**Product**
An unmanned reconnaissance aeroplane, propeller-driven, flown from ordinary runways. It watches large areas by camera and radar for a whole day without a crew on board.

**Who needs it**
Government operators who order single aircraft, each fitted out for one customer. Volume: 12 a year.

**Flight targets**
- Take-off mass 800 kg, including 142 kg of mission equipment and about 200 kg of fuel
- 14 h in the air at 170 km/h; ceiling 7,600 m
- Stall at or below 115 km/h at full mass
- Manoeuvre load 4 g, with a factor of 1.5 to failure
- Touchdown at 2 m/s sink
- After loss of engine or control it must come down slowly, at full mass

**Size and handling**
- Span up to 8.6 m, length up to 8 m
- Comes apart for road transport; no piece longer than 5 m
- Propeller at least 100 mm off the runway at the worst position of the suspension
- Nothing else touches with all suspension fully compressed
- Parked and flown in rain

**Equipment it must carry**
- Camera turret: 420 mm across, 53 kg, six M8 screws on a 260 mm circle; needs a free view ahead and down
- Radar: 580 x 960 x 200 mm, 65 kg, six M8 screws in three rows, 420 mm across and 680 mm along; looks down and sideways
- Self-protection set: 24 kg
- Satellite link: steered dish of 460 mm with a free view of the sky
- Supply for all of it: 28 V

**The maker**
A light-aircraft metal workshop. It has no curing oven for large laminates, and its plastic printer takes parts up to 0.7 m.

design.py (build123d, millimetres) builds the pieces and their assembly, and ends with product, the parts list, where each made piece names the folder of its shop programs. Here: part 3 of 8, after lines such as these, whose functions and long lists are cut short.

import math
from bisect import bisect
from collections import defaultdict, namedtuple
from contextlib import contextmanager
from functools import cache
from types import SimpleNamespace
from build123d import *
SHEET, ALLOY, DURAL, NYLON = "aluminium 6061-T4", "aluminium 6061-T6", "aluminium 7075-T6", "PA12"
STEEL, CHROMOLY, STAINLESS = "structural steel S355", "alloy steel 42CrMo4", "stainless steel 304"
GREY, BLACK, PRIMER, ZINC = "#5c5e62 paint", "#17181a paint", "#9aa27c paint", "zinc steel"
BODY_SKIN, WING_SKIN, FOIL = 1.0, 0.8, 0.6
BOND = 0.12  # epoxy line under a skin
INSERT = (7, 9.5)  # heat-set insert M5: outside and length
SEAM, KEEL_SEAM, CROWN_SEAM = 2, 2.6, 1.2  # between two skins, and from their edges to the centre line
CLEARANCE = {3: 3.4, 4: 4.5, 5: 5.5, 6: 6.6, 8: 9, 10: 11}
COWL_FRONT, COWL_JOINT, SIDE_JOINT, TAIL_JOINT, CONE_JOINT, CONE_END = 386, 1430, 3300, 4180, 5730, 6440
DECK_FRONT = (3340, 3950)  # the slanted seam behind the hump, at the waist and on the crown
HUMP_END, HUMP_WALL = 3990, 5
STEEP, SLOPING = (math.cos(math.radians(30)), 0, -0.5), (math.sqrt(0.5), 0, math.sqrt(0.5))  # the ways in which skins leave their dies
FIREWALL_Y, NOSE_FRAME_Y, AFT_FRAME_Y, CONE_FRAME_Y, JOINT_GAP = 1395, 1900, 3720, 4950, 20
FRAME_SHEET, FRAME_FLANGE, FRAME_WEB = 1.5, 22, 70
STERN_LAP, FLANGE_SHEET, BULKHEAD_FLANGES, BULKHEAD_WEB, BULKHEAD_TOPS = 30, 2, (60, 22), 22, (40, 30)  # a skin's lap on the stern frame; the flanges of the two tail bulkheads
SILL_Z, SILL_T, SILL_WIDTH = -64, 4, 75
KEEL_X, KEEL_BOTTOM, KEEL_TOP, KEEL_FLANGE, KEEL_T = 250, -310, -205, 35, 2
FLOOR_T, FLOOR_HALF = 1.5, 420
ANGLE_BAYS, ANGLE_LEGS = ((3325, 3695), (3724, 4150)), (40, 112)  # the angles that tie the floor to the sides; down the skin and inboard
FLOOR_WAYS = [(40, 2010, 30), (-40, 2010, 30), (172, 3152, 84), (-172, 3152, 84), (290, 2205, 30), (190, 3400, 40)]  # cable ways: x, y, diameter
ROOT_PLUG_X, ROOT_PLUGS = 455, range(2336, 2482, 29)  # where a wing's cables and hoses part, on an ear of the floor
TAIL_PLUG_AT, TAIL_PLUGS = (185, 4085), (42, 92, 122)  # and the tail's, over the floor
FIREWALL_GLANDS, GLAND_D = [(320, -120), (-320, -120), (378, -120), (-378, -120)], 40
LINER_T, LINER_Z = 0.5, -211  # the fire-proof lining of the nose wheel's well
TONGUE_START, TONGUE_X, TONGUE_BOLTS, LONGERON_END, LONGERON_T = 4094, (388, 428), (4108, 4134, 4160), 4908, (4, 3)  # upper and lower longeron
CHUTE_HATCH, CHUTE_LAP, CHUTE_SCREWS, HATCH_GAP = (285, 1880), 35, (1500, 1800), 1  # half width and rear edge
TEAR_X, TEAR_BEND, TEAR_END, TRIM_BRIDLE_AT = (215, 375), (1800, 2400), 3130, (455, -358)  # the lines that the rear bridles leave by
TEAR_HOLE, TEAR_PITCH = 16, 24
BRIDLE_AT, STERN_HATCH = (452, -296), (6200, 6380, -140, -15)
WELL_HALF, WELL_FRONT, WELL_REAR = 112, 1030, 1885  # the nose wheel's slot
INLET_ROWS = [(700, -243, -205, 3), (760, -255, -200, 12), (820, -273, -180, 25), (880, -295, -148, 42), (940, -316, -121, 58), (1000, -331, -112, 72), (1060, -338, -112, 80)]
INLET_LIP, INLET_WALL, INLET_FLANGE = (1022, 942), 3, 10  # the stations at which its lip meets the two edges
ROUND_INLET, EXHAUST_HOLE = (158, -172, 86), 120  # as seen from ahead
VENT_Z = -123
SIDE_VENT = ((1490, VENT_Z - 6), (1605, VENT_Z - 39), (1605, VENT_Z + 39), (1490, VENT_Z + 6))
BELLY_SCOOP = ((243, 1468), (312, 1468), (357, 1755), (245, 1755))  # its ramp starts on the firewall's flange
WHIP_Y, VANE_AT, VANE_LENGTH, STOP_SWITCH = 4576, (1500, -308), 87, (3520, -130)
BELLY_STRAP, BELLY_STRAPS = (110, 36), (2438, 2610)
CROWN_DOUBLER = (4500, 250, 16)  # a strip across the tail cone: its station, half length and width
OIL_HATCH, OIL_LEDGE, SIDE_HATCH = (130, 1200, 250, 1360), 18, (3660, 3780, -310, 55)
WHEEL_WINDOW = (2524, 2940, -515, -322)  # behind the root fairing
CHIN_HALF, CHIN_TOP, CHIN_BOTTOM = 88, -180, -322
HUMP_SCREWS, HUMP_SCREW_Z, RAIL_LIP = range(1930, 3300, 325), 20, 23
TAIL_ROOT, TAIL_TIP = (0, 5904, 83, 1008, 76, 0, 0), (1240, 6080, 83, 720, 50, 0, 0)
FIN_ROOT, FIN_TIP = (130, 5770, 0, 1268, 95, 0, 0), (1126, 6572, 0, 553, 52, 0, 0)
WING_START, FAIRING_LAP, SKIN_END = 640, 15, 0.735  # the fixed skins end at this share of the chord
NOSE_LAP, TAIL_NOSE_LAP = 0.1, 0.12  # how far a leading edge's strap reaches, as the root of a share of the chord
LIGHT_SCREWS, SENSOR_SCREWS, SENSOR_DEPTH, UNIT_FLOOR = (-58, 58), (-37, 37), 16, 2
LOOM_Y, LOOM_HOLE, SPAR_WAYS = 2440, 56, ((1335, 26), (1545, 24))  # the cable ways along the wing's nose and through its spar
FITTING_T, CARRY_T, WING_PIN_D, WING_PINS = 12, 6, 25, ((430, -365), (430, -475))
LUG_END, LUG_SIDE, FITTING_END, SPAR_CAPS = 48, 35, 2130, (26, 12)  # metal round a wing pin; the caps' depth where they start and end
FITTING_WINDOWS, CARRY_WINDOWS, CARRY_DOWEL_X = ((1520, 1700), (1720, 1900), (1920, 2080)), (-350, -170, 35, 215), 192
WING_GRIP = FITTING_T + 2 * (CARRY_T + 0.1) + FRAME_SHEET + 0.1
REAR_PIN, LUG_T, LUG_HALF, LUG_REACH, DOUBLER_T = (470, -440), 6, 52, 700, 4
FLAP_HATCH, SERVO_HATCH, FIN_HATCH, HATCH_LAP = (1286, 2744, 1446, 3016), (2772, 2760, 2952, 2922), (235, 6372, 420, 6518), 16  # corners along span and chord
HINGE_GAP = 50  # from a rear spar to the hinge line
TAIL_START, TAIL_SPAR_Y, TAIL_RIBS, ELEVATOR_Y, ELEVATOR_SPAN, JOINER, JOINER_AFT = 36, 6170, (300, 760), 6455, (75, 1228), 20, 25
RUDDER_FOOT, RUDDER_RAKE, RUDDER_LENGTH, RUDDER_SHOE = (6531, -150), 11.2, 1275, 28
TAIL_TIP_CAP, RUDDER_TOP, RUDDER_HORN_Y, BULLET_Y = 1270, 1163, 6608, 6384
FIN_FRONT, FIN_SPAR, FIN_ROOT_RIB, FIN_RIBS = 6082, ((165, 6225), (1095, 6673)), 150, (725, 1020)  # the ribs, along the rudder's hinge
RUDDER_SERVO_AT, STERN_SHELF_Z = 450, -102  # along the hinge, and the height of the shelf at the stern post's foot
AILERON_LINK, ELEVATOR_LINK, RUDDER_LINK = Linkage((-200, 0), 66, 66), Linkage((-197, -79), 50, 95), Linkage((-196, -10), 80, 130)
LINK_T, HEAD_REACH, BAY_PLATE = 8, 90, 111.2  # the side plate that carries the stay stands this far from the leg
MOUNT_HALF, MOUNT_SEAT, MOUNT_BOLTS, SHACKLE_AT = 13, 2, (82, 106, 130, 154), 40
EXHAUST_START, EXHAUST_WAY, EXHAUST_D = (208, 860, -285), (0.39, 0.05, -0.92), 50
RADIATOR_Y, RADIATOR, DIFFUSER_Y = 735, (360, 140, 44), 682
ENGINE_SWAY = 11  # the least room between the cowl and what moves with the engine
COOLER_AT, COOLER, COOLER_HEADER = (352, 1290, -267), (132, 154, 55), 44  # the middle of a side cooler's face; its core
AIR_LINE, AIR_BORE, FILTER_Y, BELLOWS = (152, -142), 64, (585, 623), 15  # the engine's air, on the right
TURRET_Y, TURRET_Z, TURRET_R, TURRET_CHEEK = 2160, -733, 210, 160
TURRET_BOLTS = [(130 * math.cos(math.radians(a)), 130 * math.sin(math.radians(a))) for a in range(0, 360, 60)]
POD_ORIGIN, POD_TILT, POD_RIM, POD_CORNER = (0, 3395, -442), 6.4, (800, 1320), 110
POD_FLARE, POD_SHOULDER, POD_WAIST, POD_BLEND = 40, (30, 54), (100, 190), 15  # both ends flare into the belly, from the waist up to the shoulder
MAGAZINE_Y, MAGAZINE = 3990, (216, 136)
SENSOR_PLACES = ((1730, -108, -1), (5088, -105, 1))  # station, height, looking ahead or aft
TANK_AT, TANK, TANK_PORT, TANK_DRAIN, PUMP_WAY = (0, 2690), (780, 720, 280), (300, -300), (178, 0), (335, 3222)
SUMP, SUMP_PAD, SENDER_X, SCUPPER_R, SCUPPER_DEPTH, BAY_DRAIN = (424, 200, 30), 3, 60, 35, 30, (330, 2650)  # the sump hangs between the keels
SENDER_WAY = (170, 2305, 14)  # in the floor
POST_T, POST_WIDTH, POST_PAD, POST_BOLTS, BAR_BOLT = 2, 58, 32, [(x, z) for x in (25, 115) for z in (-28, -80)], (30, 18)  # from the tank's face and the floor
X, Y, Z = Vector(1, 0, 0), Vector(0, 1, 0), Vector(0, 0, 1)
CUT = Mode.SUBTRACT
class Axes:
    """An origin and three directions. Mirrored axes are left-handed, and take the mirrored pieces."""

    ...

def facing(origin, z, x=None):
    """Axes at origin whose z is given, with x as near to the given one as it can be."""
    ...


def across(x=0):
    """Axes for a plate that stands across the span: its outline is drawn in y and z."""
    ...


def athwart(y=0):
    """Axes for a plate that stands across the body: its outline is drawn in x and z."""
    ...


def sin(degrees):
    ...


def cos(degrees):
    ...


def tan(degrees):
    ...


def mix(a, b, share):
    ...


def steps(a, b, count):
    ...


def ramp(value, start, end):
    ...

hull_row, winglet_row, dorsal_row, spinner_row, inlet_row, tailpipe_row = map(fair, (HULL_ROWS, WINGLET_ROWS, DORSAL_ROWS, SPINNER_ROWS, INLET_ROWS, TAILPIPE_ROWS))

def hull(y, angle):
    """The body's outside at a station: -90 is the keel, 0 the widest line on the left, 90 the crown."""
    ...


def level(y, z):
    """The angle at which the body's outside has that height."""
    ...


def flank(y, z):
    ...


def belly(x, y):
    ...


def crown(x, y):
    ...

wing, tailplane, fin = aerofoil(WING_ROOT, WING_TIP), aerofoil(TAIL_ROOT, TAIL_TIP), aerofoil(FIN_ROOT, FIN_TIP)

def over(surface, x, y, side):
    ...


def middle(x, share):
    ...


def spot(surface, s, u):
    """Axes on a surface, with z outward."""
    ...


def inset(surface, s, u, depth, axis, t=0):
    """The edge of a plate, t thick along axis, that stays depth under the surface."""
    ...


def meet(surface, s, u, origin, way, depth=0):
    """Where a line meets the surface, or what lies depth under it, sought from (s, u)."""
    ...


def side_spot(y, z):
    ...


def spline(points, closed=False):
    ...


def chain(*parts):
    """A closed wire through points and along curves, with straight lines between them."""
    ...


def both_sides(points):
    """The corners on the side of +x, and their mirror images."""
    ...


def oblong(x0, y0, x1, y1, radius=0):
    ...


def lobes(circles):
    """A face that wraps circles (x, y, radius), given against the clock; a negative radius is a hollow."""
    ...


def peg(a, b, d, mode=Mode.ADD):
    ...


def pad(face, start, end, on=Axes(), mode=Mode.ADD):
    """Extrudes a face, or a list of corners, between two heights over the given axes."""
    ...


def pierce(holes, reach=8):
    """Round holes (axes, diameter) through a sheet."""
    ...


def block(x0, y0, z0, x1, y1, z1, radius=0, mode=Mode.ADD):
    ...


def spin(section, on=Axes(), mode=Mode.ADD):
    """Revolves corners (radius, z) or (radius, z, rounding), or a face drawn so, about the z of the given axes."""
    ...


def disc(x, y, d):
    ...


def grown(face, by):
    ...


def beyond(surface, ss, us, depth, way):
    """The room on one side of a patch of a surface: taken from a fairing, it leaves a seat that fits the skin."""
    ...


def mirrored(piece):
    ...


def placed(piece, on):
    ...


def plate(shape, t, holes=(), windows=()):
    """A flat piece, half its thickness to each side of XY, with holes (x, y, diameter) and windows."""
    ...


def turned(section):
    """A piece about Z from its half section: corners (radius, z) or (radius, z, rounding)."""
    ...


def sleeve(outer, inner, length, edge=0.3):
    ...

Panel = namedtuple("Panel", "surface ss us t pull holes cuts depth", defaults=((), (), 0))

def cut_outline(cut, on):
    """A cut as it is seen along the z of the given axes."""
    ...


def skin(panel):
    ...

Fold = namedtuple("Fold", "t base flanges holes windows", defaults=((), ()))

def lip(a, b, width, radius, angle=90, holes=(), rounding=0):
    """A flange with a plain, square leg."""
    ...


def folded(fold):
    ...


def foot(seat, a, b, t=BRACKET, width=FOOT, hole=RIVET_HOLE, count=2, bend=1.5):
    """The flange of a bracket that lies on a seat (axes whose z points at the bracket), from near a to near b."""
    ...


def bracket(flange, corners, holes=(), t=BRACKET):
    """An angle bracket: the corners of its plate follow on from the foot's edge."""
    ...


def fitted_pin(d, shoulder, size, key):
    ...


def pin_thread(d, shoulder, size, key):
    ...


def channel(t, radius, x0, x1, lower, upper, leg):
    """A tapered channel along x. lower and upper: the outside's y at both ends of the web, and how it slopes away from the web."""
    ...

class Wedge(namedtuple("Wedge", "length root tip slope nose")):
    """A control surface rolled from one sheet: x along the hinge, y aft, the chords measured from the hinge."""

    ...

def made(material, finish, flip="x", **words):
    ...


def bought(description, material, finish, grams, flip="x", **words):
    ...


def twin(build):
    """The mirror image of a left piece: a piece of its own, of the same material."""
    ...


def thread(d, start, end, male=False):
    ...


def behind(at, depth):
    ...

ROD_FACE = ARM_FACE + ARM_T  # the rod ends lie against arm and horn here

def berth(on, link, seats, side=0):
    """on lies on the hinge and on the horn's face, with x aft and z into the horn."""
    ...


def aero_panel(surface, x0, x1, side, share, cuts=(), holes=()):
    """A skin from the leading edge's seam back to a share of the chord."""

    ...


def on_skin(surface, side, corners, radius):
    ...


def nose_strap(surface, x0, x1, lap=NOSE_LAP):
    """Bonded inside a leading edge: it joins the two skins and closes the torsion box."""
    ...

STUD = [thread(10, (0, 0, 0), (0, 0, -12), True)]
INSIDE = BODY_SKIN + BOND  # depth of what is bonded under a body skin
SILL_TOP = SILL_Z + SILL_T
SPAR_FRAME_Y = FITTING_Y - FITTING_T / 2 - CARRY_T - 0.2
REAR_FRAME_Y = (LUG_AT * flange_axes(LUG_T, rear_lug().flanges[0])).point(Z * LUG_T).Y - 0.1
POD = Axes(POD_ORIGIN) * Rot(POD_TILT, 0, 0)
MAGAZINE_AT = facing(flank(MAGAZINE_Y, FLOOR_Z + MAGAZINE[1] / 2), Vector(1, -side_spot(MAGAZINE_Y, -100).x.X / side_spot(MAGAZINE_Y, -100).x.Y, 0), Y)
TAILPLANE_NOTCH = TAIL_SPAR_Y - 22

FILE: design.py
def lower_hull(y, u):
    """From the keel's seam to the waist."""
    return hull(y, mix(math.degrees(KEEL_SEAM / hull_row(y)[0]) - 90, level(y, 0), u))


def upper_hull(y, u):
    """From the waist to the crown's seam."""
    return hull(y, mix(level(y, SEAM), 90 - math.degrees(CROWN_SEAM / hull_row(y)[0]), u))


def from_ahead(x, z, depth=0):
    """Where the cowl, or what lies depth under it, is seen at x and z from ahead."""
    y = next(y for y in range(COWL_FRONT, COWL_JOINT, 10) if hull_row(y)[2] < z and flank(y, z).X > x)
    return meet(hull, y, level(y, z), (x, y, z), Y, depth)


def body_panel(surface, y0, y1, cuts=(), holes=(), pitch=170):
    stations = steps(y0 + 0.25, y1 - 0.25, max(5, int((y1 - y0) / pitch) + 2))
    lower = surface is lower_hull
    return Panel(surface, stations, steps(0, 1, 25 if lower else 13), BODY_SKIN, STEEP if lower else SLOPING, holes, cuts)


def side_window(y0, y1, z0, z1, radius):
    return [flank(y, z) for y, z in ((y0, z0), (y1, z0), (y1, z1), (y0, z1))], radius

def nose_slot():
    return [belly(-40, WELL_FRONT), *(belly(WELL_HALF, y) for y in steps(WELL_FRONT, WELL_REAR, 9)), belly(-40, WELL_REAR)], 12


def pod_opening():
    half, reach, radius = POD_RIM[0] / 2 + 3, POD_RIM[1] / 2 + POD_FLARE + 3, POD_CORNER + 3
    quarter = [(half - radius + radius * sin(a), reach - radius + radius * cos(a)) for a in steps(0, 90, 7)]
    rim = [(-40, reach), (140, reach), *quarter, *((half, y) for y in steps(reach - radius, radius - reach, 9)[1:-1]), *((x, -y) for x, y in quarter[::-1]), (140, -reach), (-40, -reach)]
    points = [POD.point(p) for p in rim]
    return [belly(p.X, p.Y + (p.Z - belly(p.X, p.Y).Z) * tan(POD_TILT)) for p in points], 0


def exhaust_spot():
    return meet(hull, EXHAUST_START[1], -55, EXHAUST_START, EXHAUST_WAY)


def inlet_rim():
    """A flush side inlet widens along two curved edges to its slanted lip."""
    lower, upper = ([flank(y, inlet_row(y)[k]) for y in steps(INLET_ROWS[0][0], INLET_LIP[k], 17)] for k in (0, 1))
    lip_line = [flank(p.Y, p.Z) for p in steps(lower[-1], upper[-1], 5)[1:-1]]
    return [*lower, *lip_line, *upper[::-1]], 4


def lower_cowl(hand):
    chin = [from_ahead(x, z).origin for x, z in ((1, CHIN_TOP), (45, CHIN_TOP), *((CHIN_HALF, z) for z in steps(CHIN_TOP, CHIN_BOTTOM, 6)), (45, CHIN_BOTTOM), (1, CHIN_BOTTOM))]
    chin = [chin[0] - X * 30, *chin[1:-1], chin[-1] - X * 30]
    hole = (exhaust_spot(), EXHAUST_HOLE) if hand == "left" else (from_ahead(*ROUND_INLET[:2]), ROUND_INLET[2])
    return body_panel(lower_hull, COWL_FRONT, COWL_JOINT, [(chin, 5), nose_slot(), inlet_rim()], [hole], 35)


def oil_hatch_rim(inward=0):
    x0, y0, x1, y1 = OIL_HATCH
    return [crown(x, y) for x, y, _ in oblong(x0 + inward, y0 + inward, x1 - inward, y1 - inward)], 24 - inward


def upper_cowl(hand):
    return body_panel(upper_hull, COWL_FRONT, COWL_JOINT, [oil_hatch_rim()] if hand == "right" else (), pitch=35)


def front_side():
    turret = [belly((TURRET_R + 4) * cos(a), TURRET_Y + (TURRET_R + 4) * sin(a)) for a in steps(0, 345, 24)], None
    lug = side_window(REAR_FRAME_Y - 1.5, REAR_FRAME_Y + 20, REAR_PIN[1] - 45, REAR_PIN[1] + 51, 4)
    # The wheel's window is routed in from the pod's opening, through a slit under the root fairing
    y, z = WHEEL_WINDOW[1] - 20, WHEEL_WINDOW[2] + 20
    slit = [flank(y, z), flank(y - 6, z), belly(POD_RIM[0] / 2 - 30, y - 6), belly(POD_RIM[0] / 2 - 30, y)], 0
    scoop = [belly(x, y if y > BELLY_SCOOP[0][1] else COWL_JOINT - 10) for x, y in BELLY_SCOOP], 4
    cuts = [nose_slot(), turret, pod_opening(), side_window(*WHEEL_WINDOW, 10), slit, lug, ([flank(*p) for p in SIDE_VENT], 3), scoop]
    holes = [(side_spot(*SENSOR_PLACES[0][:2]), 24), (side_spot(LOOM_Y, middle(WING_START, 0.2).Z), LOOM_HOLE)]
    return body_panel(lower_hull, COWL_JOINT, SIDE_JOINT, cuts, holes)


def rear_side():
    w, h = MAGAZINE[0] / 2 + 2.5, MAGAZINE[1] / 2 + 2.5
    window = [meet(hull, MAGAZINE_Y, -15, MAGAZINE_AT.point(p), MAGAZINE_AT.z).origin for p in oblong(-w, -h, w, h)], 4
    return body_panel(lower_hull, SIDE_JOINT, TAIL_JOINT, [pod_opening(), window], [(side_spot(SIDE_HATCH[1] - 42, -190), 30)])


def deck():
    """Behind the slanted seam; it is bonded onto the hump."""
    (y0, y1), top = DECK_FRONT, crown(0, DECK_FRONT[1]).Z
    seam = [flank(mix(y0, y1, s), top * s) for s in (-0.05, 0.1, 0.25, 0.4, 0.55, 0.68, 0.78, 0.86, 0.92, 0.96, 0.985, 0.997)]
    ahead = [crown(-30, y1 + 1), crown(-30, y0 - 150), flank(y0 - 150, -60)]
    return body_panel(upper_hull, y0 - 20, TAIL_JOINT, [([*seam, *ahead], 0)], pitch=110)


def lower_cone():
    return body_panel(lower_hull, TAIL_JOINT, CONE_JOINT, holes=[(side_spot(*SENSOR_PLACES[1][:2]), 24)])


def stern_skin():
    y0, y1, z0, z1 = STERN_HATCH
    return body_panel(lower_hull, CONE_JOINT, CONE_END, [side_window(y0 + HATCH_LAP, y1 - HATCH_LAP, z0 + HATCH_LAP, z1 - HATCH_LAP, 10)])


def upper_cone():
    """Notched for the tailplane and the fin."""
    sole = [flank(y, min(over(tailplane, 80, y, -1).Z - 2, 52)) for y in steps(TAILPLANE_NOTCH, CONE_END + 20, 7)]
    notch = [*sole, crown(-30, CONE_END + 20) + Z * 60, crown(-30, TAILPLANE_NOTCH) + Z * 60]
    return body_panel(upper_hull, TAIL_JOINT, CONE_END, [(notch, 5)], pitch=140)


def strap(surface, y0, y1, us, pull, t=BODY_SKIN, depth=INSIDE):
    return Panel(surface, steps(y0, y1, max(5, int((y1 - y0) / 90) + 2)), us, t, pull, depth=depth)


def keel_line(y, x):
    return belly(x, y)


def crown_line(y, x):
    return crown(-x, y)


def eased(v, bend):
    """Nothing below zero, and a round bend into the rise above it."""
    return max(v, 0) if abs(v) >= bend else (v + bend) ** 2 / (4 * bend)


def rail_face(y, s):
    """Out along the sill, up the inside of the skin, and joggled inward above the waist by the hump's thickness."""
    z = SILL_TOP + BOND + eased(s, 8)
    at = side_spot(y, z)
    return at.origin - X * ((INSIDE + (HUMP_WALL + BOND) * ramp(z, -38, -2)) / at.z.X + eased(-s, 8))


def hump_rail():
    return strap(rail_face, FIREWALL_Y + 70, TAIL_JOINT - 26, steps(-RAIL_LIP, 38 - SILL_TOP, 49), STEEP, FRAME_SHEET, 0)


def cowl_strap():
    return strap(flank, COWL_FRONT + 50, FIREWALL_Y - 8, steps(-22, 30, 6), X, FRAME_SHEET)._replace(ss=steps(COWL_FRONT + 50, FIREWALL_Y - 8, 29))


def cowl_ridge():
    return strap(crown_line, COWL_FRONT + 10, FIREWALL_Y - 8, steps(-20, 20, 5), Z)._replace(ss=steps(COWL_FRONT + 10, FIREWALL_Y - 8, 29))


# The straps run through the frames to the tail's bulkheads, and so close the boom as a tube.
STRAP_END = ELEVATOR_Y - HINGE_GAP - BULKHEAD_FLANGES[1] - 2


def waist_strap():
    return strap(flank, TAIL_JOINT + JOINT_GAP + 2, STRAP_END, steps(-17, 20, 7), X)


def keel_strap():
    return strap(keel_line, TAIL_JOINT + JOINT_GAP + 2, STRAP_END, steps(-18, 18, 5), -Z)


def crown_strap():
    return strap(crown_line, TAIL_JOINT + JOINT_GAP + 2, TAIL_SPAR_Y - BULKHEAD_FLANGES[0] - 2, steps(-18, 18, 5), Z)


def angle_face(y, s):
    """Up the inside of the skin, round a bend, and inboard under the floor."""
    at = side_spot(y, KEEL_TOP - BOND - eased(-s, 14))
    return at.origin - X * (INSIDE / at.z.X + eased(s, 14))


def floor_angle(bay):
    """Passes the keel's pull, which the tail's lower longeron puts into it, from the floor into the side skin."""
    return strap(angle_face, *ANGLE_BAYS[bay], steps(-ANGLE_LEGS[0], ANGLE_LEGS[1], 33), SLOPING, FRAME_SHEET, 0)


def crown_doubler():
    y, half, width = CROWN_DOUBLER
    return strap(crown_line, y - width / 2, y + width / 2, steps(-half, half, 21), Z, FOIL, -FOIL - BOND)


def tear_x(y):
    return mix(*TEAR_X, ramp(y, *TEAR_BEND))


def side_strap():
    return strap(flank, SIDE_JOINT - 20, SIDE_JOINT + 20, steps(-400, SILL_Z - 3, 15), STEEP)


def side_hatch():
    y0, y1, z0, z1 = SIDE_HATCH
    radius, y = (y1 - y0) / 2, (y0 + y1) / 2
    cuts = [([flank(y + s * (radius + 20), z1 - radius - 1), *(flank(y + s * (radius + 0.2) * cos(a), z1 - radius + (radius + 0.2) * sin(a)) for a in steps(0, 90, 8)), flank(y, z1 + 20), flank(y + s * (radius + 20), z1 + 20)], 0) for s in (-1, 1)]
    return strap(flank, y0, y1, steps(z0, z1, 15), X, depth=-INSIDE)._replace(cuts=cuts)


def oil_panel(margin, t, depth):
    x0, y0, x1, y1 = OIL_HATCH
    return strap(crown_line, y0 - margin, y1 + margin, steps(-x1 - margin, margin - x0, 9), SLOPING, t, depth)


def oil_hatch_frame():
    return oil_panel(OIL_LEDGE, FRAME_SHEET, INSIDE)._replace(cuts=[oil_hatch_rim(OIL_LEDGE)])


def stern_hatch():
    y0, y1, z0, z1 = STERN_HATCH
    return strap(flank, y0, y1, steps(z0, z1, 9), X, depth=-INSIDE)


def chute_frame():
    """A ledge before and beside the hatch, bonded under both cheeks and the hump. It is open aft, where the bridles leave."""
    (half, end), start = CHUTE_HATCH, COWL_JOINT + 2
    opening = [crown(x, y) for x, y, _ in oblong(CHUTE_LAP - half, start + CHUTE_LAP, half - CHUTE_LAP, end + 150)], 25
    return strap(crown_line, start, end + 60, steps(-half - CHUTE_LAP, half + CHUTE_LAP, 17), Z, FRAME_SHEET, INSIDE + HUMP_WALL + BOND)._replace(cuts=[opening])


@made(SHEET, GREY)
def make_lower_cowl_left():
    return skin(lower_cowl("left"))


@made(SHEET, GREY)
def make_lower_cowl_right():
    return mirrored(skin(lower_cowl("right")))


@made(SHEET, GREY)
def make_upper_cowl_left():
    return skin(upper_cowl("left"))


@made(SHEET, GREY)
def make_upper_cowl_right():
    return mirrored(skin(upper_cowl("right")))


@made(SHEET, GREY)
def make_front_side_left():
    return skin(front_side())


@twin
def make_front_side_right():
    return mirrored(make_front_side_left())


@made(SHEET, GREY)
def make_rear_side_left():
    return skin(rear_side())


@twin
def make_rear_side_right():
    return mirrored(make_rear_side_left())


@made(SHEET, GREY)
def make_deck_left():
    return skin(deck())


@twin
def make_deck_right():
    return mirrored(make_deck_left())


@made(SHEET, GREY)
def make_lower_cone_left():
    return skin(lower_cone())


@twin
def make_lower_cone_right():
    return mirrored(make_lower_cone_left())


@made(SHEET, GREY)
def make_stern_skin_left():
    return skin(stern_skin())


@twin
def make_stern_skin_right():
    return mirrored(make_stern_skin_left())


@made(SHEET, GREY)
def make_upper_cone_left():
    return skin(upper_cone())


@twin
def make_upper_cone_right():
    return mirrored(make_upper_cone_left())


@made(SHEET, GREY)
def make_hump_rail_left():
    return skin(hump_rail())


@twin
def make_hump_rail_right():
    return mirrored(make_hump_rail_left())


@made(SHEET, GREY)
def make_cowl_strap_left():
    return skin(cowl_strap())


@twin
def make_cowl_strap_right():
    return mirrored(make_cowl_strap_left())


@made(SHEET, GREY)
def make_cowl_ridge():
    return skin(cowl_ridge())


@made(SHEET, GREY)
def make_waist_strap_left():
    return skin(waist_strap())


@twin
def make_waist_strap_right():
    return mirrored(make_waist_strap_left())


@made(SHEET, GREY)
def make_keel_strap():
    return skin(keel_strap())


@made(SHEET, GREY)
def make_crown_strap():
    return skin(crown_strap())


@made(SHEET, GREY)
def make_crown_doubler():
    return skin(crown_doubler())


@made(SHEET, PRIMER)
def make_front_floor_angle_left():
    return skin(floor_angle(0))


@twin
def make_front_floor_angle_right():
    return mirrored(make_front_floor_angle_left())


@made(SHEET, PRIMER)
def make_rear_floor_angle_left():
    return skin(floor_angle(1))


@twin
def make_rear_floor_angle_right():
    return mirrored(make_rear_floor_angle_left())


@made(SHEET, GREY)
def make_side_strap_left():
    return skin(side_strap())


@twin
def make_side_strap_right():
    return mirrored(make_side_strap_left())


@made(SHEET, GREY)
def make_side_hatch_left():
    return skin(side_hatch())


@twin
def make_side_hatch_right():
    return mirrored(make_side_hatch_left())


@made(SHEET, GREY)
def make_oil_hatch():
    """Lies flush in the cowl, on its frame."""
    die = facing(crown(*OIL_HATCH[:2]), SLOPING)
    with BuildPart() as hatch:
        add(skin(oil_panel(3, BODY_SKIN, 0)))
        pad(grown(cut_outline(oil_hatch_rim(), die), -HATCH_GAP), -200, 200, die, Mode.INTERSECT)
    return mirrored(hatch.part)


@made(SHEET, PRIMER)
def make_oil_hatch_frame():
    return mirrored(skin(oil_hatch_frame()))


@made(SHEET, GREY)
def make_stern_hatch_left():
    return skin(stern_hatch())


@twin
def make_stern_hatch_right():
    return mirrored(make_stern_hatch_left())


@made(SHEET, PRIMER)
def make_parachute_frame():
    return skin(chute_frame())


@bought("nylon shear screw M5 x 10, pan head", "PA6", "#45474b plastic", 0.5, threads=[thread(5, (0, 0, 0), (0, 0, -10), True)])
def make_shear_screw():
    with BuildPart() as part:
        spin([(0, -10), (2.5, -10), (2.5, 0), (5, 0), (5, 3, 2), (0, 3)])
        block(-6, -0.6, 1.6, 6, 0.6, 4, mode=CUT)
    return part.part


@made(SHEET, PRIMER, "y")
def make_belly_strap():
    """Over the keel's seam, where the belly is flat: one before the spar frame and one behind it."""
    return plate(oblong(-BELLY_STRAP[0] / 2, -BELLY_STRAP[1] / 2, BELLY_STRAP[0] / 2, BELLY_STRAP[1] / 2, 4), BODY_SKIN)


def belly_strap_place(y):
    ends = [belly(0, y + s * BELLY_STRAP[0] / 2) for s in (-1, 1)]
    return facing((ends[0] + ends[1]) / 2 + Z * (BODY_SKIN * 1.5 + 0.05), X.cross(ends[1] - ends[0]), Y)


def hump_body(depth, y0, y1):
    """The hump's outside, or what lies depth under the body's line, as a solid that reaches below the waist."""
    sections = []
    for y in steps(y0, y1, 17):
        arch = spline([inset(hull, y, a, depth, Y) for a in steps(1, 179, 25)])
        sections.append(chain(arch, ((arch @ 1).X - 3, y, -60), ((arch @ 0).X + 3, y, -60)))
    return Solid.make_loft(sections)


@cache
def hump_shell(y0, y1):
    with BuildPart() as shell:
        add(hump_body(INSIDE, y0, y1))
        add(hump_body(INSIDE + HUMP_WALL, y0 - 10, y1 + 10), mode=CUT)
        block(-700, 0, -200, 700, 5000, SEAM, mode=CUT)
    return shell.part


@made("ABS", GREY)
def make_hump():
    """A radome over the satellite dish and the equipment bay, perforated over the parachute's rear bridles."""
    start = CHUTE_HATCH[1] + HATCH_GAP
    with BuildPart() as shell:
        add(hump_shell(start, HUMP_END))
        pierce([(spot(crown_line, y, side * tear_x(y)), TEAR_HOLE) for y in range(start + TEAR_HOLE, TEAR_END, TEAR_PITCH) for side in (-1, 1)])
    return shell.part


def hump_front(x0, x1):
    """A length of the arch between the cowl and the hump."""
    with BuildPart() as shell:
        add(hump_shell(COWL_JOINT + 2, CHUTE_HATCH[1]))
        block(x0, 0, 0, x1, 5000, 700, mode=Mode.INTERSECT)
    return shell.part


@made("ABS", GREY)
def make_hump_cheek_left():
    return hump_front(CHUTE_HATCH[0], 700)


@twin
def make_hump_cheek_right():
    return mirrored(make_hump_cheek_left())


@made("ABS", GREY)
def make_parachute_hatch():
    """Flush between the cheeks. The parachute's rocket shears its four nylon screws and throws it off."""
    return hump_front(HATCH_GAP - CHUTE_HATCH[0], CHUTE_HATCH[0] - HATCH_GAP)


@bought("self-adhesive fabric 0.3, cut to a U and painted over, that the bridles tear off", "fabric", GREY, 35)
def make_tear_tape():
    start, end, half = CHUTE_HATCH[1] + 2 * HATCH_GAP, TEAR_END + 20, 18
    ys = [*steps(start + half, TEAR_BEND[1], 12), end]
    with BuildPart() as tape:
        add(skin(Panel(crown_line, steps(start - 5, end + 5, 21), steps(-400, 400, 21), 0.3, Z, depth=INSIDE - 0.4)))
        pad(both_sides([(tear_x(start) + half, start), *((tear_x(y) + half, y) for y in ys), *((tear_x(y) - half, y) for y in ys[::-1])]), 0, 700, mode=Mode.INTERSECT)
    return tape.part


# A pressed frame: the station of its web's outer face, the signed reach of its flange, its gauge, whether it is open above, and what is cut from it.
Frame = namedtuple("Frame", "y reach t open windows notches", defaults=((), ()))


def hull_plug(y0, y1, depth, radius, open_top):
    """The room inside the skin between two stations, with its edge at the first rounded. It never narrows toward the second, so that it leaves its die."""
    sections = []
    for y in (y0, y1):
        like = y1 if hull_row(y1)[0] < hull_row(y0)[0] else y
        lower, upper = (spline([inset(hull, like, a, depth, Y) + Y * (y - like) for a in angles]) for angles in (steps(-180, 0, 49), steps(0, 180, 21)))
        sections.append(chain(lower, lower @ 1 + Z * (30 - depth), lower @ 0 + Z * (30 - depth)) if open_top else Wire([lower, upper]))
    plug = Solid.make_loft(sections, True)
    return plug.fillet(radius, [e for e in plug.edges() if e.geom_type == GeomType.BSPLINE and abs(e.center().Y - y0) < 1e-3 and abs(e.center().X) < 1 and not (open_top and e.center().Z > -20)])


def frame_plugs(frame, extra=0):
    way = math.copysign(1, frame.reach)
    end = frame.y + frame.reach + way * extra
    return hull_plug(frame.y, end, INSIDE, 2.5 + frame.t, frame.open), hull_plug(frame.y + way * frame.t, end, INSIDE + frame.t, 2.5, frame.open)


def pressed_frame(frame):
    outer, inner = (plug.faces().sort_by(Axis.Y, frame.reach < 0) for plug in frame_plugs(frame))
    with BuildPart() as ring:
        add(Solid(Shell([*outer[:-1], *inner[:-1], Face(outer[-1].outer_wire(), [inner[-1].outer_wire()])])).fix())
        if frame.open:
            block(-700, frame.y - 99, SILL_Z - 0.1, 700, frame.y + 99, 700, mode=CUT)
        for face in (*frame.windows, *frame.notches):
            pad(face, -99, 99, athwart(frame.y), CUT)
    return ring.part


def cabin_frame(y, reach, windows=(), notches=()):
    """A U under the sills, whose cross member carries the keels."""
    half = flank(y, SILL_Z).X - FRAME_WEB
    bay = both_sides([(KEEL_X + 90, KEEL_BOTTOM - 0.1, 40), (half - 10, KEEL_TOP, 60), (half, SILL_Z), (half, 100)])
    return Frame(y, reach, FRAME_SHEET, True, windows, [bay, *notches])


def pod_notch(y):
    return oblong(-POD_RIM[0] / 2 - 6, -700, POD_RIM[0] / 2 + 6, POD_ORIGIN[2] + (y - POD_ORIGIN[1]) * tan(POD_TILT) + 8, 8)


def ring_frame(y, reach, web, notches=(), slots=()):
    half, top, bottom, _, _ = hull_row(y)
    half, top, bottom = half - web, top - web, bottom + 1.5 * web
    return Frame(y, reach, FRAME_SHEET, False, [both_sides([(0.45 * half, bottom, 40), (half, 0.5 * bottom, 60), (half, 0.2 * top, 60), (0.5 * half, top - 0.2 * web, 60)]), *slots], notches)


def firewall():
    return Frame(FIREWALL_Y, 65, 1, False, [disc(x, z, GLAND_D) for x, z in FIREWALL_GLANDS], [oblong(-BAY_PLATE - LINK_T - 1, -700, BAY_PLATE + LINK_T + 1, LINER_Z - LINER_T, 6)])


def nose_frame():
    return cabin_frame(NOSE_FRAME_Y, FRAME_FLANGE, [disc(x, -410, 110) for x in (-340, -185, 185, 340)])


def spar_frame():
    return cabin_frame(SPAR_FRAME_Y, -FRAME_FLANGE)


def rear_spar_frame():
    return cabin_frame(REAR_FRAME_Y, -FRAME_FLANGE, [disc(x, -385, 80) for x in (-130, 130)], [pod_notch(REAR_FRAME_Y)])


def aft_frame():
    return cabin_frame(AFT_FRAME_Y, -FRAME_FLANGE, notches=[pod_notch(AFT_FRAME_Y)])


def tongue_slots():
    """Where the tail's four longerons pass the two rings of the transport joint."""
    slots = ((TONGUE_X[0] - 1, SILL_TOP - 1, TONGUE_X[1] + 1, SILL_TOP + LONGERON_T[0] + 1), (KEEL_X - 1, KEEL_BOTTOM + 6, KEEL_X + LONGERON_T[1] + 1, KEEL_TOP))
    return [oblong(s * x0, z0, s * x1, z1, 1) for x0, z0, x1, z1 in slots for s in (-1, 1)]


def cabin_ring():
    return ring_frame(TAIL_JOINT, -FRAME_FLANGE - 2, 80, slots=tongue_slots())


def tail_ring():
    return ring_frame(TAIL_JOINT + JOINT_GAP, 1 - JOINT_GAP, 80, slots=tongue_slots())


def strap_notches(y, depth=8):
    """For the straps at the crown, the keel and both waists."""
    _, top, bottom, _, _ = hull_row(y)
    half = flank(y, 0).X - depth - 1
    return [oblong(-24, top - depth, 24, 400, 3), oblong(-24, -500, 24, bottom + depth, 3), oblong(half, -24, 400, 26, 3), oblong(-400, -24, -half, 26, 3)]


def cone_frame():
    return ring_frame(CONE_FRAME_Y, -FRAME_FLANGE, 55, strap_notches(CONE_FRAME_Y))


def stern_frame():
    return ring_frame(CONE_JOINT + STERN_LAP, -2 * STERN_LAP, 45, strap_notches(CONE_JOINT + STERN_LAP))


@made(STAINLESS, "stainless steel")
def make_firewall():
    with BuildPart() as wall:
        add(pressed_frame(firewall()))
        block(-700, COWL_JOINT, 0, 700, 1600, 700, mode=CUT)
    return wall.part


@made(SHEET, PRIMER)
def make_nose_frame():
    return pressed_frame(nose_frame())


@made(SHEET, PRIMER)
def make_spar_frame():
    return pressed_frame(spar_frame())


@made(SHEET, PRIMER)
def make_rear_spar_frame():
    return pressed_frame(rear_spar_frame())


@made(SHEET, PRIMER)
def make_aft_frame():
    return pressed_frame(aft_frame())


@made(SHEET, PRIMER)
def make_cabin_ring():
    return pressed_frame(cabin_ring())


@made(SHEET, PRIMER)
def make_tail_ring():
    return pressed_frame(tail_ring())


@made(SHEET, PRIMER)
def make_cone_frame():
    return pressed_frame(cone_frame())


@made(SHEET, PRIMER)
def make_stern_frame():
    return pressed_frame(stern_frame())


@made(DURAL, "aluminium")
def make_joint_bush():
    """Bonded through the tail ring; the screws that locate the tail and take its shear and twist run into it."""
    reach = JOINT_GAP + BOND
    return turned([(0, 0), (7.45, 0), (7.95, 0.5), (7.95, reach), (14, reach), (14, reach + 3.5), (13.5, reach + 4), (0, reach + 4)])


def flat_seat(rows):
    """The plane that lies as close as it can to a patch of the skin's inside, given as rows of points on the outside; its z points into the body."""
    rows = [[side_spot(p.Y, p.Z).point(Z * -INSIDE) for p in row] for row in rows]
    normal = (rows[-1][-1] - rows[0][0]).cross(rows[-1][0] - rows[0][-1]).normalized()
    normal *= -math.copysign(1, normal.dot(Vector(rows[0][0].X, 0, rows[0][0].Z)))
    return facing(max(sum(rows, []), key=normal.dot), normal)


LONGERON_START = TAIL_JOINT + JOINT_GAP + 8
UPPER_LONGERON = Axes((0, 0, SILL_TOP + LONGERON_T[0]), Y, X, -Z)
LOWER_LONGERON = facing((KEEL_X + LONGERON_T[1], LONGERON_START - 4, 0), (-1, -0.137, 0), Y)


def upper_longeron():
    """Bonded along the tail cone's side; its tongue is bolted flat on the sill."""
    t, (inner, outer), top = LONGERON_T[0], TONGUE_X, SILL_TOP - 15
    seat = flat_seat([[flank(y, z) for z in (top, top - 15, top - 30)] for y in steps(LONGERON_START, LONGERON_END, 8)])
    a, b = ((y, flank(y, top).X) for y in (LONGERON_END, LONGERON_START))
    flange = foot(UPPER_LONGERON.inverse() * seat, a, b, t, 30, bend=3.75)._replace(holes=[])
    y = TAIL_JOINT + JOINT_GAP + 1
    return bracket(flange, [(y, outer), (TONGUE_START, outer, 8), (TONGUE_START, inner, 8), (y + 20, inner, 60), (flange.a[0], flange.a[1] - 22, 6)], t=t)


def lower_longeron():
    """Bonded along the tail cone's belly; its tongue is bolted flat on the keel's web."""
    t, at, length = LONGERON_T[1], LOWER_LONGERON, LONGERON_END - LONGERON_START
    rows = [[belly(p.X, p.Y) for p in (at.point((x, 0, z)) for z in (14, 27, 40))] for x in steps(10, length, 8)]
    a, b = (tuple(at.local(row[0]))[:2] for row in (rows[-1], rows[0]))
    sole = foot(at.inverse() * flat_seat(rows), a, b, t, 26, bend=3.75)._replace(holes=[])
    low, high = -KEEL_BOTTOM - 8, 8 - KEEL_TOP
    tongue = foot(at.inverse() * facing(at.origin, -X), (0, low), (0, high), t, at.origin.Y - 1 - TONGUE_START, bend=3.75)._replace(holes=[])
    return Fold(t, [sole.a, sole.b, tongue.a, tongue.b, (60, high, 100), (sole.a[0], sole.a[1] - 24, 6)], [sole, tongue])


@made(ALLOY, PRIMER)
def make_upper_longeron_left():
    return folded(upper_longeron())


@twin
def make_upper_longeron_right():
    return mirrored(make_upper_longeron_left())


@made(ALLOY, PRIMER)
def make_lower_longeron_left():
    return folded(lower_longeron())


@twin
def make_lower_longeron_right():
    return mirrored(make_lower_longeron_left())


@made(SHEET, PRIMER, "y")
def make_keel():
    half = (KEEL_TOP - KEEL_BOTTOM) / 2
    return folded(channel(KEEL_T, 3, FIREWALL_Y + 68, TAIL_JOINT - FRAME_SHEET - 0.1, (-half, -half, 0), (half, half, 0), KEEL_FLANGE - KEEL_T - 3))


@made(ALLOY, PRIMER, "z")
def make_sill():
    z = SILL_Z + SILL_T / 2
    edge = [inset(hull, y, level(y, z), INSIDE, Z, SILL_T) for y in steps(FIREWALL_Y + 68, TAIL_JOINT - 26, 18)]
    tab = [(edge[-1].X - 10, TAIL_JOINT - 26), (edge[-1].X - 14, TAIL_JOINT - 3), (edge[-1].X - SILL_WIDTH, TAIL_JOINT - 3)]
    return plate(Face(chain(spline([Vector(p.X, p.Y) for p in edge]), *tab, spline([Vector(p.X - SILL_WIDTH, p.Y) for p in edge[::-1]]))), SILL_T)


def cleat():
    return bracket(foot(facing((0, 0, 0), X), (0, 15), (0, -15), 2, 25)._replace(holes=[]), [(30, -15, 4), (30, 15, 4)], t=2)


@made(SHEET, PRIMER, "y")
def make_cleat():
    """Bonded between a keel and a frame."""
    return folded(cleat())


@made(DURAL, PRIMER, "y")
def make_mount_bracket():
    """Leads an engine bolt's load through the firewall into a sill or keel, in whose plane the bolt lies. The parachute's bridle loops through the cross hole."""
    half, end = MOUNT_HALF, MOUNT_BOLTS[-1] + 11
    with BuildPart() as part:
        pad([(0, -half), (44, -half), (60, MOUNT_SEAT, 11), (end, MOUNT_SEAT), (end, half), (0, half)], -half, half, athwart())
        peg((SHACKLE_AT, -half, 0), (SHACKLE_AT, half, 0), 10, CUT)
    return part.part


@made(STAINLESS, "stainless steel", "z")
def make_well_liner():
    """With the roof, it carries the firewall on round the nose wheel's well."""
    x, ys = BAY_PLATE + LINK_T + 1, steps(FIREWALL_Y + 1.1, NOSE_FRAME_Y - 0.1, 7)
    sole = [Vector(y, belly(x, y).Z + INSIDE + 0.1) for y in ys]
    return plate(Face(chain(spline(sole), (ys[-1], KEEL_TOP - 0.1), (ys[0], KEEL_TOP - 0.1))), LINER_T)


WELL_ROOF = Axes((0, 0, LINER_Z), Y, X, -Z)


@made(STAINLESS, "stainless steel")
def make_well_roof():
    """With the well's rear wall."""
    half, front, step, end = BAY_PLATE - 0.1, FIREWALL_Y + 1.1, FIREWALL_Y + 40, NOSE_FRAME_Y - 0.1
    x, y, wide, deep = half - 1.5, end - 1.5, BAY_PLATE + LINK_T, LINER_Z - belly(half, end).Z - 4
    lips = [lip((step + 5, -x), (y - 2, -x), 14, 1), lip((y, 2 - x), (y, x - 2), deep, 1), lip((y - 2, x), (step + 5, x), 14, 1)]
    return folded(Fold(LINER_T, [(front, -wide), (step, -wide), (step, -x), (y, -x), (y, x), (step, x), (step, wide), (front, wide)], lips))


@bought("fire-proof cable gland for a hole of 40, potted after wiring", "silicone", "#a3502c plastic", 25)
def make_firewall_gland():
    r = GLAND_D / 2
    return turned([(r - 5, -6), (r - 1, -6), (r - 0.1, -3), (r - 0.1, 1), (r + 6, 1), (r + 6, 4), (r - 5, 4)])


@made(DURAL, PRIMER, "z")
def make_frame_doubler():
    """Bonded to the rear spar frame, round the bolt of a wing's rear lug."""
    return plate(lobes([(290, -425, 26), (*REAR_PIN, 24), (480, -350, 26), (290, -350, 26)]), DOUBLER_T)


def carry_windows():
    (_, top), (_, bottom) = WING_PINS
    return [oblong(x, bottom + 14, x + 135, top - 6, 30) for x in CARRY_WINDOWS]


@made(DURAL, PRIMER, "z")
def make_carry_plate():
    """Two of these take the wing fittings between them, and in their ears the parachute's rear bridles."""
    (x, _), (_, bottom), ear = *WING_PINS, BRIDLE_AT[1] + 26
    shape = both_sides([(x + LUG_END, bottom - LUG_SIDE - 1, 34), (x + LUG_END, ear, 22), (x - 10, ear, 22), (x - 40, KEEL_BOTTOM - 0.1, 20)])
    return plate(shape, CARRY_T, [(s * x, z, WING_PIN_D) for x, z in WING_PINS for s in (-1, 1)], carry_windows())


@made(ALLOY, PRIMER, "z")
def make_carry_spacer():
    """Fills the gap between the carry plates from lug to lug, so that neither buckles."""
    (x, _), (_, bottom) = WING_PINS
    return plate(oblong(LUG_END + 4 - x, bottom - LUG_SIDE - 1, x - LUG_END - 4, KEEL_BOTTOM - 0.1, 8), FITTING_T, windows=carry_windows())


@made(ALLOY, "aluminium")
def make_bridle_spool():
    return turned(sleeve(20, 10.1, FITTING_T + 0.2))


WING_PIN = (WING_PIN_D, round(WING_GRIP - 0.3, 1), 16, 10)


@made(CHROMOLY, ZINC, threads=pin_thread(*WING_PIN))
def make_wing_pin():
    return fitted_pin(*WING_PIN)

@made(ALLOY, PRIMER)
def make_floor():
    """With holes for the fuel hoses and over the turret's screws, and openings for the tank's sump and posts. Aft it widens onto its angles."""
    y0, y1, ear, (start, _), (bay, _) = ROOT_PLUGS[0] - 18, ROOT_PLUGS[-1] + 18, ROOT_PLUG_X + 22, *ANGLE_BAYS
    aft = [(FLOOR_HALF, start - 60, 20), (468, start, 20), (446, AFT_FRAME_Y - 30, 5), (FLOOR_HALF, AFT_FRAME_Y - 30, 5), (FLOOR_HALF, bay + 4, 5), (442, bay + 4, 5), (FLOOR_HALF - 40, 4120, 30)]
    shape = both_sides([(FLOOR_HALF, 1440, 30), (FLOOR_HALF, y0, 8), (ear, y0, 12), (ear, y1, 12), (FLOOR_HALF, y1, 8), *aft])
    fuel = [(s * PUMP_WAY[0], PUMP_WAY[1], 30) for s in (-1, 1)]
    w, d = (size / 2 + SUMP_PAD for size in SUMP[:2])
    slot = [(-1, -1, 1), (POST_PAD + 7, -1, 1), (POST_PAD + 7, 4, 1), (4, 5, 3), (4, POST_WIDTH + 1, 1), (-1, POST_WIDTH + 1, 1)]
    posts = [[(s * (KEEL_X + x), TANK_AT[1] + t * (TANK[1] / 2 + y), r) for x, y, r in slot[::s * t]] for s in (-1, 1) for t in (-1, 1)]
    return plate(shape, FLOOR_T, [*FLOOR_WAYS, *fuel, SENDER_WAY, *((x, TURRET_Y + y, 30) for x, y in TURRET_BOLTS)], [oblong(-w, TANK_AT[1] - d, w, TANK_AT[1] + d, 8), *posts])


def plug_bracket():
    top = TAIL_PLUGS[-1] + 16
    return bracket(foot(facing((0, 0, 0), X), (0, 20), (0, -20), 2, hole=CLEARANCE[6]), [(top, -20, 8), (top, 20, 8)], t=2)


@made(SHEET, PRIMER, "y")
def make_plug_bracket():
    return folded(plug_bracket())


def hull_seat(y, angle, reach, spread, depth, way):
    return beyond(hull, steps(y - reach, y + reach, 9), steps(angle - spread, angle + spread, 13), depth, way)


def inlet_tray(points, y, angle, reach, spread, deep, slope, slot):
    """The ramp behind a small flush inlet; the air leaves it by a slot, so wide and high, in the rear wall."""
    on = spot(hull, y, angle) * Pos(0, 0, -deep) * Rot(0, slope, 0)
    mouth = cut_outline((points, 4), on)
    left, right = sorted(map(on.local, points), key=lambda p: p.X)[-2:]
    with BuildPart() as tray:
        pad(grown(mouth, 7), -2.5, 3 * deep, on)
        add(hull_seat(y, angle, reach, spread, INSIDE, on.z * 300), mode=CUT)
        pad(mouth, 0, 4 * deep, on, CUT)
        pad(oblong(-slot[0] / 2, 3, slot[0] / 2, 3 + slot[1], 4), -20, 20, on * Pos((left + right).X / 2, (left + right).Y / 2) * across(), CUT)
    return tray.part


def inlet_line(y, wall, depth, count=5):
    """Points across a side inlet, up the body's side, that lie depth under it."""
    low, high, _ = inlet_row(max(y, INLET_ROWS[0][0]))
    return [flank(y, z) - Vector(STEEP) * depth for z in steps(low - 1 - wall, high + 1 + wall, count)]


def inlet_ramp(y, wall):
    return spline(inlet_line(y, wall, inlet_row(max(y, INLET_ROWS[0][0]))[2] + wall))


def inlet_trough(y):
    """The ramp and the two walls, each with a flange for the bond, drawn on through the cowl."""
    wide, under_skin = INLET_WALL + INLET_FLANGE, INSIDE + INLET_WALL + 0.5
    (a, b), (c, d) = inlet_line(y, INLET_WALL, under_skin, 2), inlet_line(y, wide, under_skin, 2)
    return chain(inlet_ramp(y, INLET_WALL), b, d, spline(inlet_line(y, wide, -20)[::-1]), c, a)


def cooler_duct(wall):
    """From the end of the ramp to just before the core of the side cooler."""
    start, (x, y, z), (w, h, _) = INLET_ROWS[-1][0], COOLER_AT, COOLER
    roof = spline(inlet_line(start, wall, INSIDE + 1 + INLET_WALL - wall)[::-1])
    sides = [spline([Vector(x + s * (w / 2 - 3 + wall), y - 1, z - s * t * (h / 2 - 3 + wall)) for t in steps(-1, 1, 5)]) for s in (-1, 1)]
    return Solid.make_loft([chain(inlet_ramp(start, wall), roof), chain(*sides)], True)


@made(NYLON, GREY)
def make_cowl_inlet_left():
    """Ramp and duct are one, and come off with the cowl."""
    start, end = INLET_ROWS[0][0], INLET_ROWS[-1][0]
    with BuildPart() as inlet:
        add(Solid.make_loft([inlet_trough(y) for y in steps(start - INLET_FLANGE, end, 13)]))
        add(Solid.make_loft([chain(inlet_ramp(y, 0), spline(inlet_line(y, 0, -40)[::-1])) for y in steps(start - 1, end, 13)]), mode=CUT)
        add(beyond(hull, steps(start - 40, end + 40, 17), steps(-60, -3, 25), INSIDE, Vector(STEEP) * 100), mode=CUT)
        add(cooler_duct(INLET_WALL).cut(cooler_duct(0)))
    return inlet.part


@twin
def make_cowl_inlet_right():
    return mirrored(make_cowl_inlet_left())


@made(NYLON, GREY, "z")
def make_bay_vent():
    """The body's side is flat here, so one tray fits both sides."""
    with BuildPart() as tray:
        add(placed(inlet_tray([flank(*p) for p in SIDE_VENT], 1550, level(1550, VENT_Z), 110, 10, 22, 12, (50, 20)), Axes(Z * -VENT_Z)))
        split(bisect_by=Plane.XY, keep=Keep.BOTTOM)
        mirror(about=Plane.XY)
    return tray.part


@made(NYLON, BLACK)
def make_air_intake():
    """A sieve behind the round inlet on the right cheek; its spigot meets the air filter's bellows."""
    at, r, (x, z) = from_ahead(*ROUND_INLET[:2]), ROUND_INLET[2] / 2, AIR_LINE
    y = at.point(Z * -28).Y + 6
    with BuildPart() as cup:
        peg(at.point((0, 0, -42)), at.point((0, 0, 10)), 2 * r + 14)
        peg((x, y, z), (x, FILTER_Y[0] - BELLOWS - 0.1, z), AIR_BORE + 6)
        add(hull_seat(at.origin.Y + 10, level(at.origin.Y, at.origin.Z), 85, 26, INSIDE, at.z * 100), mode=CUT)
        peg(at.point((0, 0, -12)), at.point((0, 0, 20)), 2 * r, CUT)
        peg(at.point((0, 0, -39)), at.point((0, 0, -15)), 2 * r, CUT)
        peg((x, y + 8, z), (x, FILTER_Y[0], z), AIR_BORE, CUT)
        pierce([(at * Pos(ring * cos(a), ring * sin(a), -13.5), 14) for ring, count in ((0, 1), (17, 6), (33, 12)) for a in range(0, 360, 360 // count)], 2)
    return mirrored(cup.part)


def chin_lip(depth):
    return lambda x, z: from_ahead(abs(x) or 1, z, depth).origin.Y


def chin_throat(front, rear):
    """The four walls behind the chin inlet; front and rear give their ends' stations at x and z."""
    half, top, bottom = CHIN_HALF + 1, CHIN_TOP + 1, CHIN_BOTTOM - 1
    for z in (top, bottom - 3):
        xs = steps(half + 3, -half - 3, 7)
        pad(Face(chain(spline([Vector(x, front(x, z)) for x in xs]), spline([Vector(x, rear(x, z)) for x in xs[::-1]]))), z, z + 3)
    zs = steps(top, bottom, 7)
    cheek = Face(chain(spline([Vector(front(half + 3, z), z) for z in zs]), spline([Vector(rear(half + 3, z), z) for z in zs[::-1]])))
    for x in (half, -half - 3):
        pad(cheek, 0, 3, across(x))


def chin_screws():
    """Their holes are a size wide, for what a print shrinks."""
    return [facing((side * (RADIATOR[0] / 2 - 9), RADIATOR_Y - 5, CHIN_TOP + z), -Y) for side in (-1, 1) for z in (-30, -90)]


@bought("baffle seal strip 3 mm, cut to the duct's lip", "rubber CR", "#3c3d40 plastic", 50)
def make_chin_seal():
    """Bridges the room that the duct, which moves with the engine, keeps from the cowl."""
    with BuildPart() as seal:
        chin_throat(chin_lip(BODY_SKIN + 0.3), chin_lip(BODY_SKIN + ENGINE_SWAY - 0.05))
    return seal.part


@made(NYLON, GREY)
def make_chin_duct():
    """Widens from the chin inlet to the whole of the radiator's core, and is screwed to its header tanks."""
    half, top, bottom, end, wide = CHIN_HALF + 1, CHIN_TOP + 1, CHIN_BOTTOM - 1, DIFFUSER_Y, RADIATOR[0] / 2 - 24
    with BuildPart() as duct:
        chin_throat(chin_lip(BODY_SKIN + ENGINE_SWAY), lambda x, z: end)
        pad(both_sides([(half + 3, end), (wide + 4, RADIATOR_Y)]), bottom - 3, top + 3)
        pad(oblong(-wide - 23, top - 110, wide + 23, top - 10), 0, 5, athwart(RADIATOR_Y))
        pad(both_sides([(half, end), (wide, RADIATOR_Y)]), bottom, top, mode=CUT)
        pierce([(at, CLEARANCE[5]) for at in chin_screws()], 5)
    return duct.part


@made(NYLON, GREY)
def make_belly_scoop_left():
    """A low wedge sunk into the belly, which airs the equipment bay."""
    centre = sum((Vector(p) for p in BELLY_SCOOP), Vector()) / 4
    return inlet_tray([belly(*p) for p in BELLY_SCOOP], centre.Y, level(centre.Y, belly(centre.X, centre.Y).Z), 180, 12, 20, 6.3, (84, 20))


@twin
def make_belly_scoop_right():
    return mirrored(make_belly_scoop_left())


def sensor_axes(y, z, look):
    """On a warning sensor's seat, looking out at 45 degrees."""
    way = Vector(1, look, 0).normalized()
    return facing(flank(y, z) + way * 72, way, Z)


def sensor_fairing(y, z, look):
    at = sensor_axes(y, z, look)
    with BuildPart() as fairing:
        spin([(0, -170), (59, -170), (59, 0, 3), (46.3, 0), (46.3, -SENSOR_DEPTH), (0, -SENSOR_DEPTH)], at)
        spin([(0, -171), (54, -171), (54, -SENSOR_DEPTH - 4), (0, -SENSOR_DEPTH - 4)], at, CUT)
        for x in SENSOR_SCREWS:
            peg(at.point((x, 0, -SENSOR_DEPTH - 14)), at.point((x, 0, -SENSOR_DEPTH)), 2 * INSERT[0] + 2)
        add(hull_seat(y, level(y, z), 150, 24, -BOND, X * -250), mode=CUT)
        peg(at.origin, at.point((0, 0, -30)), 24, CUT)
    return fairing.part


@made(NYLON, GREY, "z")
def make_front_sensor_fairing():
    """The body is widest here, so one fairing fits both sides."""
    with BuildPart() as fairing:
        add(placed(sensor_fairing(*SENSOR_PLACES[0]), Axes(Z * -SENSOR_PLACES[0][1])))
        split(bisect_by=Plane.XY, keep=Keep.TOP)
        mirror(about=Plane.XY)
    return fairing.part


@made(NYLON, GREY)
def make_rear_sensor_fairing_left():
    return sensor_fairing(*SENSOR_PLACES[1])


@twin
def make_rear_sensor_fairing_right():
    return mirrored(make_rear_sensor_fairing_left())


@bought("missile warning sensor head 28 V 8 W", "aluminium", "#3a3c40 paint", 900)
def make_warning_sensor():
    """z = 0 is its back."""
    face = SENSOR_DEPTH + 2
    with BuildPart() as head:
        spin([(0, face - 36), (9, face - 36), (9, 0), (46, 0), (46, face), (44, face + 2), (31, face + 2), (30, face), (18, face + 5), (0, face + 7)])
        for x in SENSOR_SCREWS:
            peg((x, 0, UNIT_FLOOR), (x, 0, face + 3), 10.5, CUT)
    return head.part


@bought("angle-of-attack vane 28 V 5 W on a wedge foot, M10 stud", "aluminium", "#2a2b2e paint", 30, threads=STUD)
def make_flow_vane():
    """The foot takes out the lean of the body's side, so that the blade stands out level."""
    blade = Axes() * Rot(math.degrees(math.asin(side_spot(*VANE_AT).z.Z)), 0, 0)
    with BuildPart() as vane:
        spin([(0, -12), (5, -12), (5, 0), (10, 0), (10, 5), (0, 5)])
        spin([(0, 3), (7, 3), (7, 10), (2.5, 16), (0, 16)], blade)
        pad(both_sides([(5, 8), (15, 40, 20), (9, VANE_LENGTH, 6)]), -2, 2, blade * athwart())
    return vane.part


@bought("VHF whip aerial, bent, M10 stud", STAINLESS, BLACK, 220, "y", threads=STUD)
def make_whip_aerial():
    knee, tip = Vector(62, 0, 184), Vector(470, 0, 288)
    with BuildPart() as aerial:
        spin([(0, -12), (5, -12), (5, 0), (15, 0), (15, 4), (8, 26), (0, 26)])
        peg(Z * 18, knee, 8)
        add(Solid.make_sphere(4.6).translate(knee))
        peg(knee, tip, 7)
    return aerial.part


@bought("UHF rod aerial, M10 stud", "aluminium", "#45474b paint", 110, threads=STUD)
def make_rod_aerial():
    return turned([(0, -12), (5, -12), (5, 0), (13, 0), (15, 12), (15, 40), (8, 55), (8, 172), (12, 175), (12, 195), (0, 195)])


@bought("key stop switch 28 V 5 A, two poles, M10 stud", "ABS", "#b0201c plastic", 14, threads=STUD)
def make_stop_switch():
    return turned([(0, -12), (5, -12), (5, 0), (13, 0), (13, 4), (10, 4), (10, 9, 2), (0, 9)])


@bought("three-axis magnetic compass, CAN, 28 V 1 W, M10 stud", "ABS", "black plastic", 45, threads=STUD)
def make_compass():
    return turned([(0, -12), (5, -12), (5, 0), (18, 0), (18, 30, 4), (0, 30)])


# ---------------------------------------------------------------- the tail

FIN = Axes((0, 0, 0), Z, Y, -X)  # the fin is drawn lying: x is its height
RUDDER_AT = Axes((RUDDER_FOOT[1], RUDDER_FOOT[0], 0)) * Rot(0, 0, RUDDER_RAKE)  # in the fin's axes
ELEVATOR_AT = Axes((ELEVATOR_SPAN[0], ELEVATOR_Y, TAIL_ROOT[2]))
TAIL_REAR_Y = ELEVATOR_Y - HINGE_GAP
TAIL_SKIN_END, BULKHEAD_T = TAIL_REAR_Y + 24, 4
STERN_WEB = RUDDER_AT * athwart(-HINGE_GAP)
FIN_WEB = Axes((*FIN_SPAR[0], 0)) * Rot(0, 0, math.degrees(math.atan2(FIN_SPAR[1][1] - FIN_SPAR[0][1], FIN_SPAR[1][0] - FIN_SPAR[0][0]))) * athwart()
RUDDER_DRIVE = RUDDER_AT.mirrored("z") * across(RUDDER_SERVO_AT)  # on the right side
RUDDER_BERTH = berth(RUDDER_DRIVE, RUDDER_LINK, (behind(FIN_WEB, 0), STERN_WEB * Pos(0, 0, 2)), -RUDDER_LINK.servo[1])
ELEVATOR_BERTH = berth(Axes((ROD_FACE, ELEVATOR_Y, TAIL_ROOT[2]), Y, Z, -X), ELEVATOR_LINK, (facing(Y * (TAIL_SPAR_Y + BULKHEAD_T), Y), facing(Y * TAIL_REAR_Y, -Y)), 21)
ELEVATOR = Wedge(ELEVATOR_SPAN[1] - ELEVATOR_SPAN[0], *(round(tailplane(x, 1).Y - ELEVATOR_Y) for x in ELEVATOR_SPAN), 0.065, 17)
RUDDER = Wedge(RUDDER_LENGTH, 483, 345, 0.072, 22)
ELEVATOR_CUT = ((0, 55), (112, ELEVATOR.chord(112)))  # room for the rudder
RUDDER_CUT = ((0, 14), (122, RUDDER.chord(122)))  # in line with the body's keel
JOINER_REACH = 330
BULLET = facing((FIN_TIP[0] + 16, BULLET_Y, 0), Y)
COAX_BEND = Vector(FIN_TIP[0] + 16, 6574), Vector(FIN_TIP[0] - 21, 6606)  # from the bullet down into the fin


def tailplane_skin(side):
    waist = [over(tailplane, 100, y, side) for y in steps(5925, TAILPLANE_NOTCH, 9)]
    root = [over(tailplane, flank(p.Y, p.Z).X + 6, p.Y, side) for p in waist]
    ahead = [tailplane(root[0].X + 4, 0) - Y * 20, tailplane(0, 0) - Y * 20, over(tailplane, 0, TAILPLANE_NOTCH + 4, side), over(tailplane, root[-1].X, TAILPLANE_NOTCH + 4, side)]
    rear = on_skin(tailplane, side, [(0, TAIL_SKIN_END), (1300, TAIL_SKIN_END), (1300, 6600), (0, 6600)], 0)
    return aero_panel(tailplane, TAIL_START, TAIL_TIP[0], side, 0.53, [([*root[::-1], *ahead], 0), rear])


@made(SHEET, GREY)
def make_upper_tailplane_skin_left():
    return skin(tailplane_skin(1))


@twin
def make_upper_tailplane_skin_right():
    return mirrored(make_upper_tailplane_skin_left())


@made(SHEET, GREY)
def make_lower_tailplane_skin_left():
    return skin(tailplane_skin(-1))


@twin
def make_lower_tailplane_skin_right():
    return mirrored(make_lower_tailplane_skin_left())


def tailplane_strap():
    """Drawn about the tailplane's middle plane."""
    return nose_strap(lambda x, u: tailplane(x, u) - Z * TAIL_ROOT[2], 140, TAIL_TIP[0] - 12, TAIL_NOSE_LAP)


@made(SHEET, GREY, "z")
def make_tailplane_strap():
    return skin(tailplane_strap())
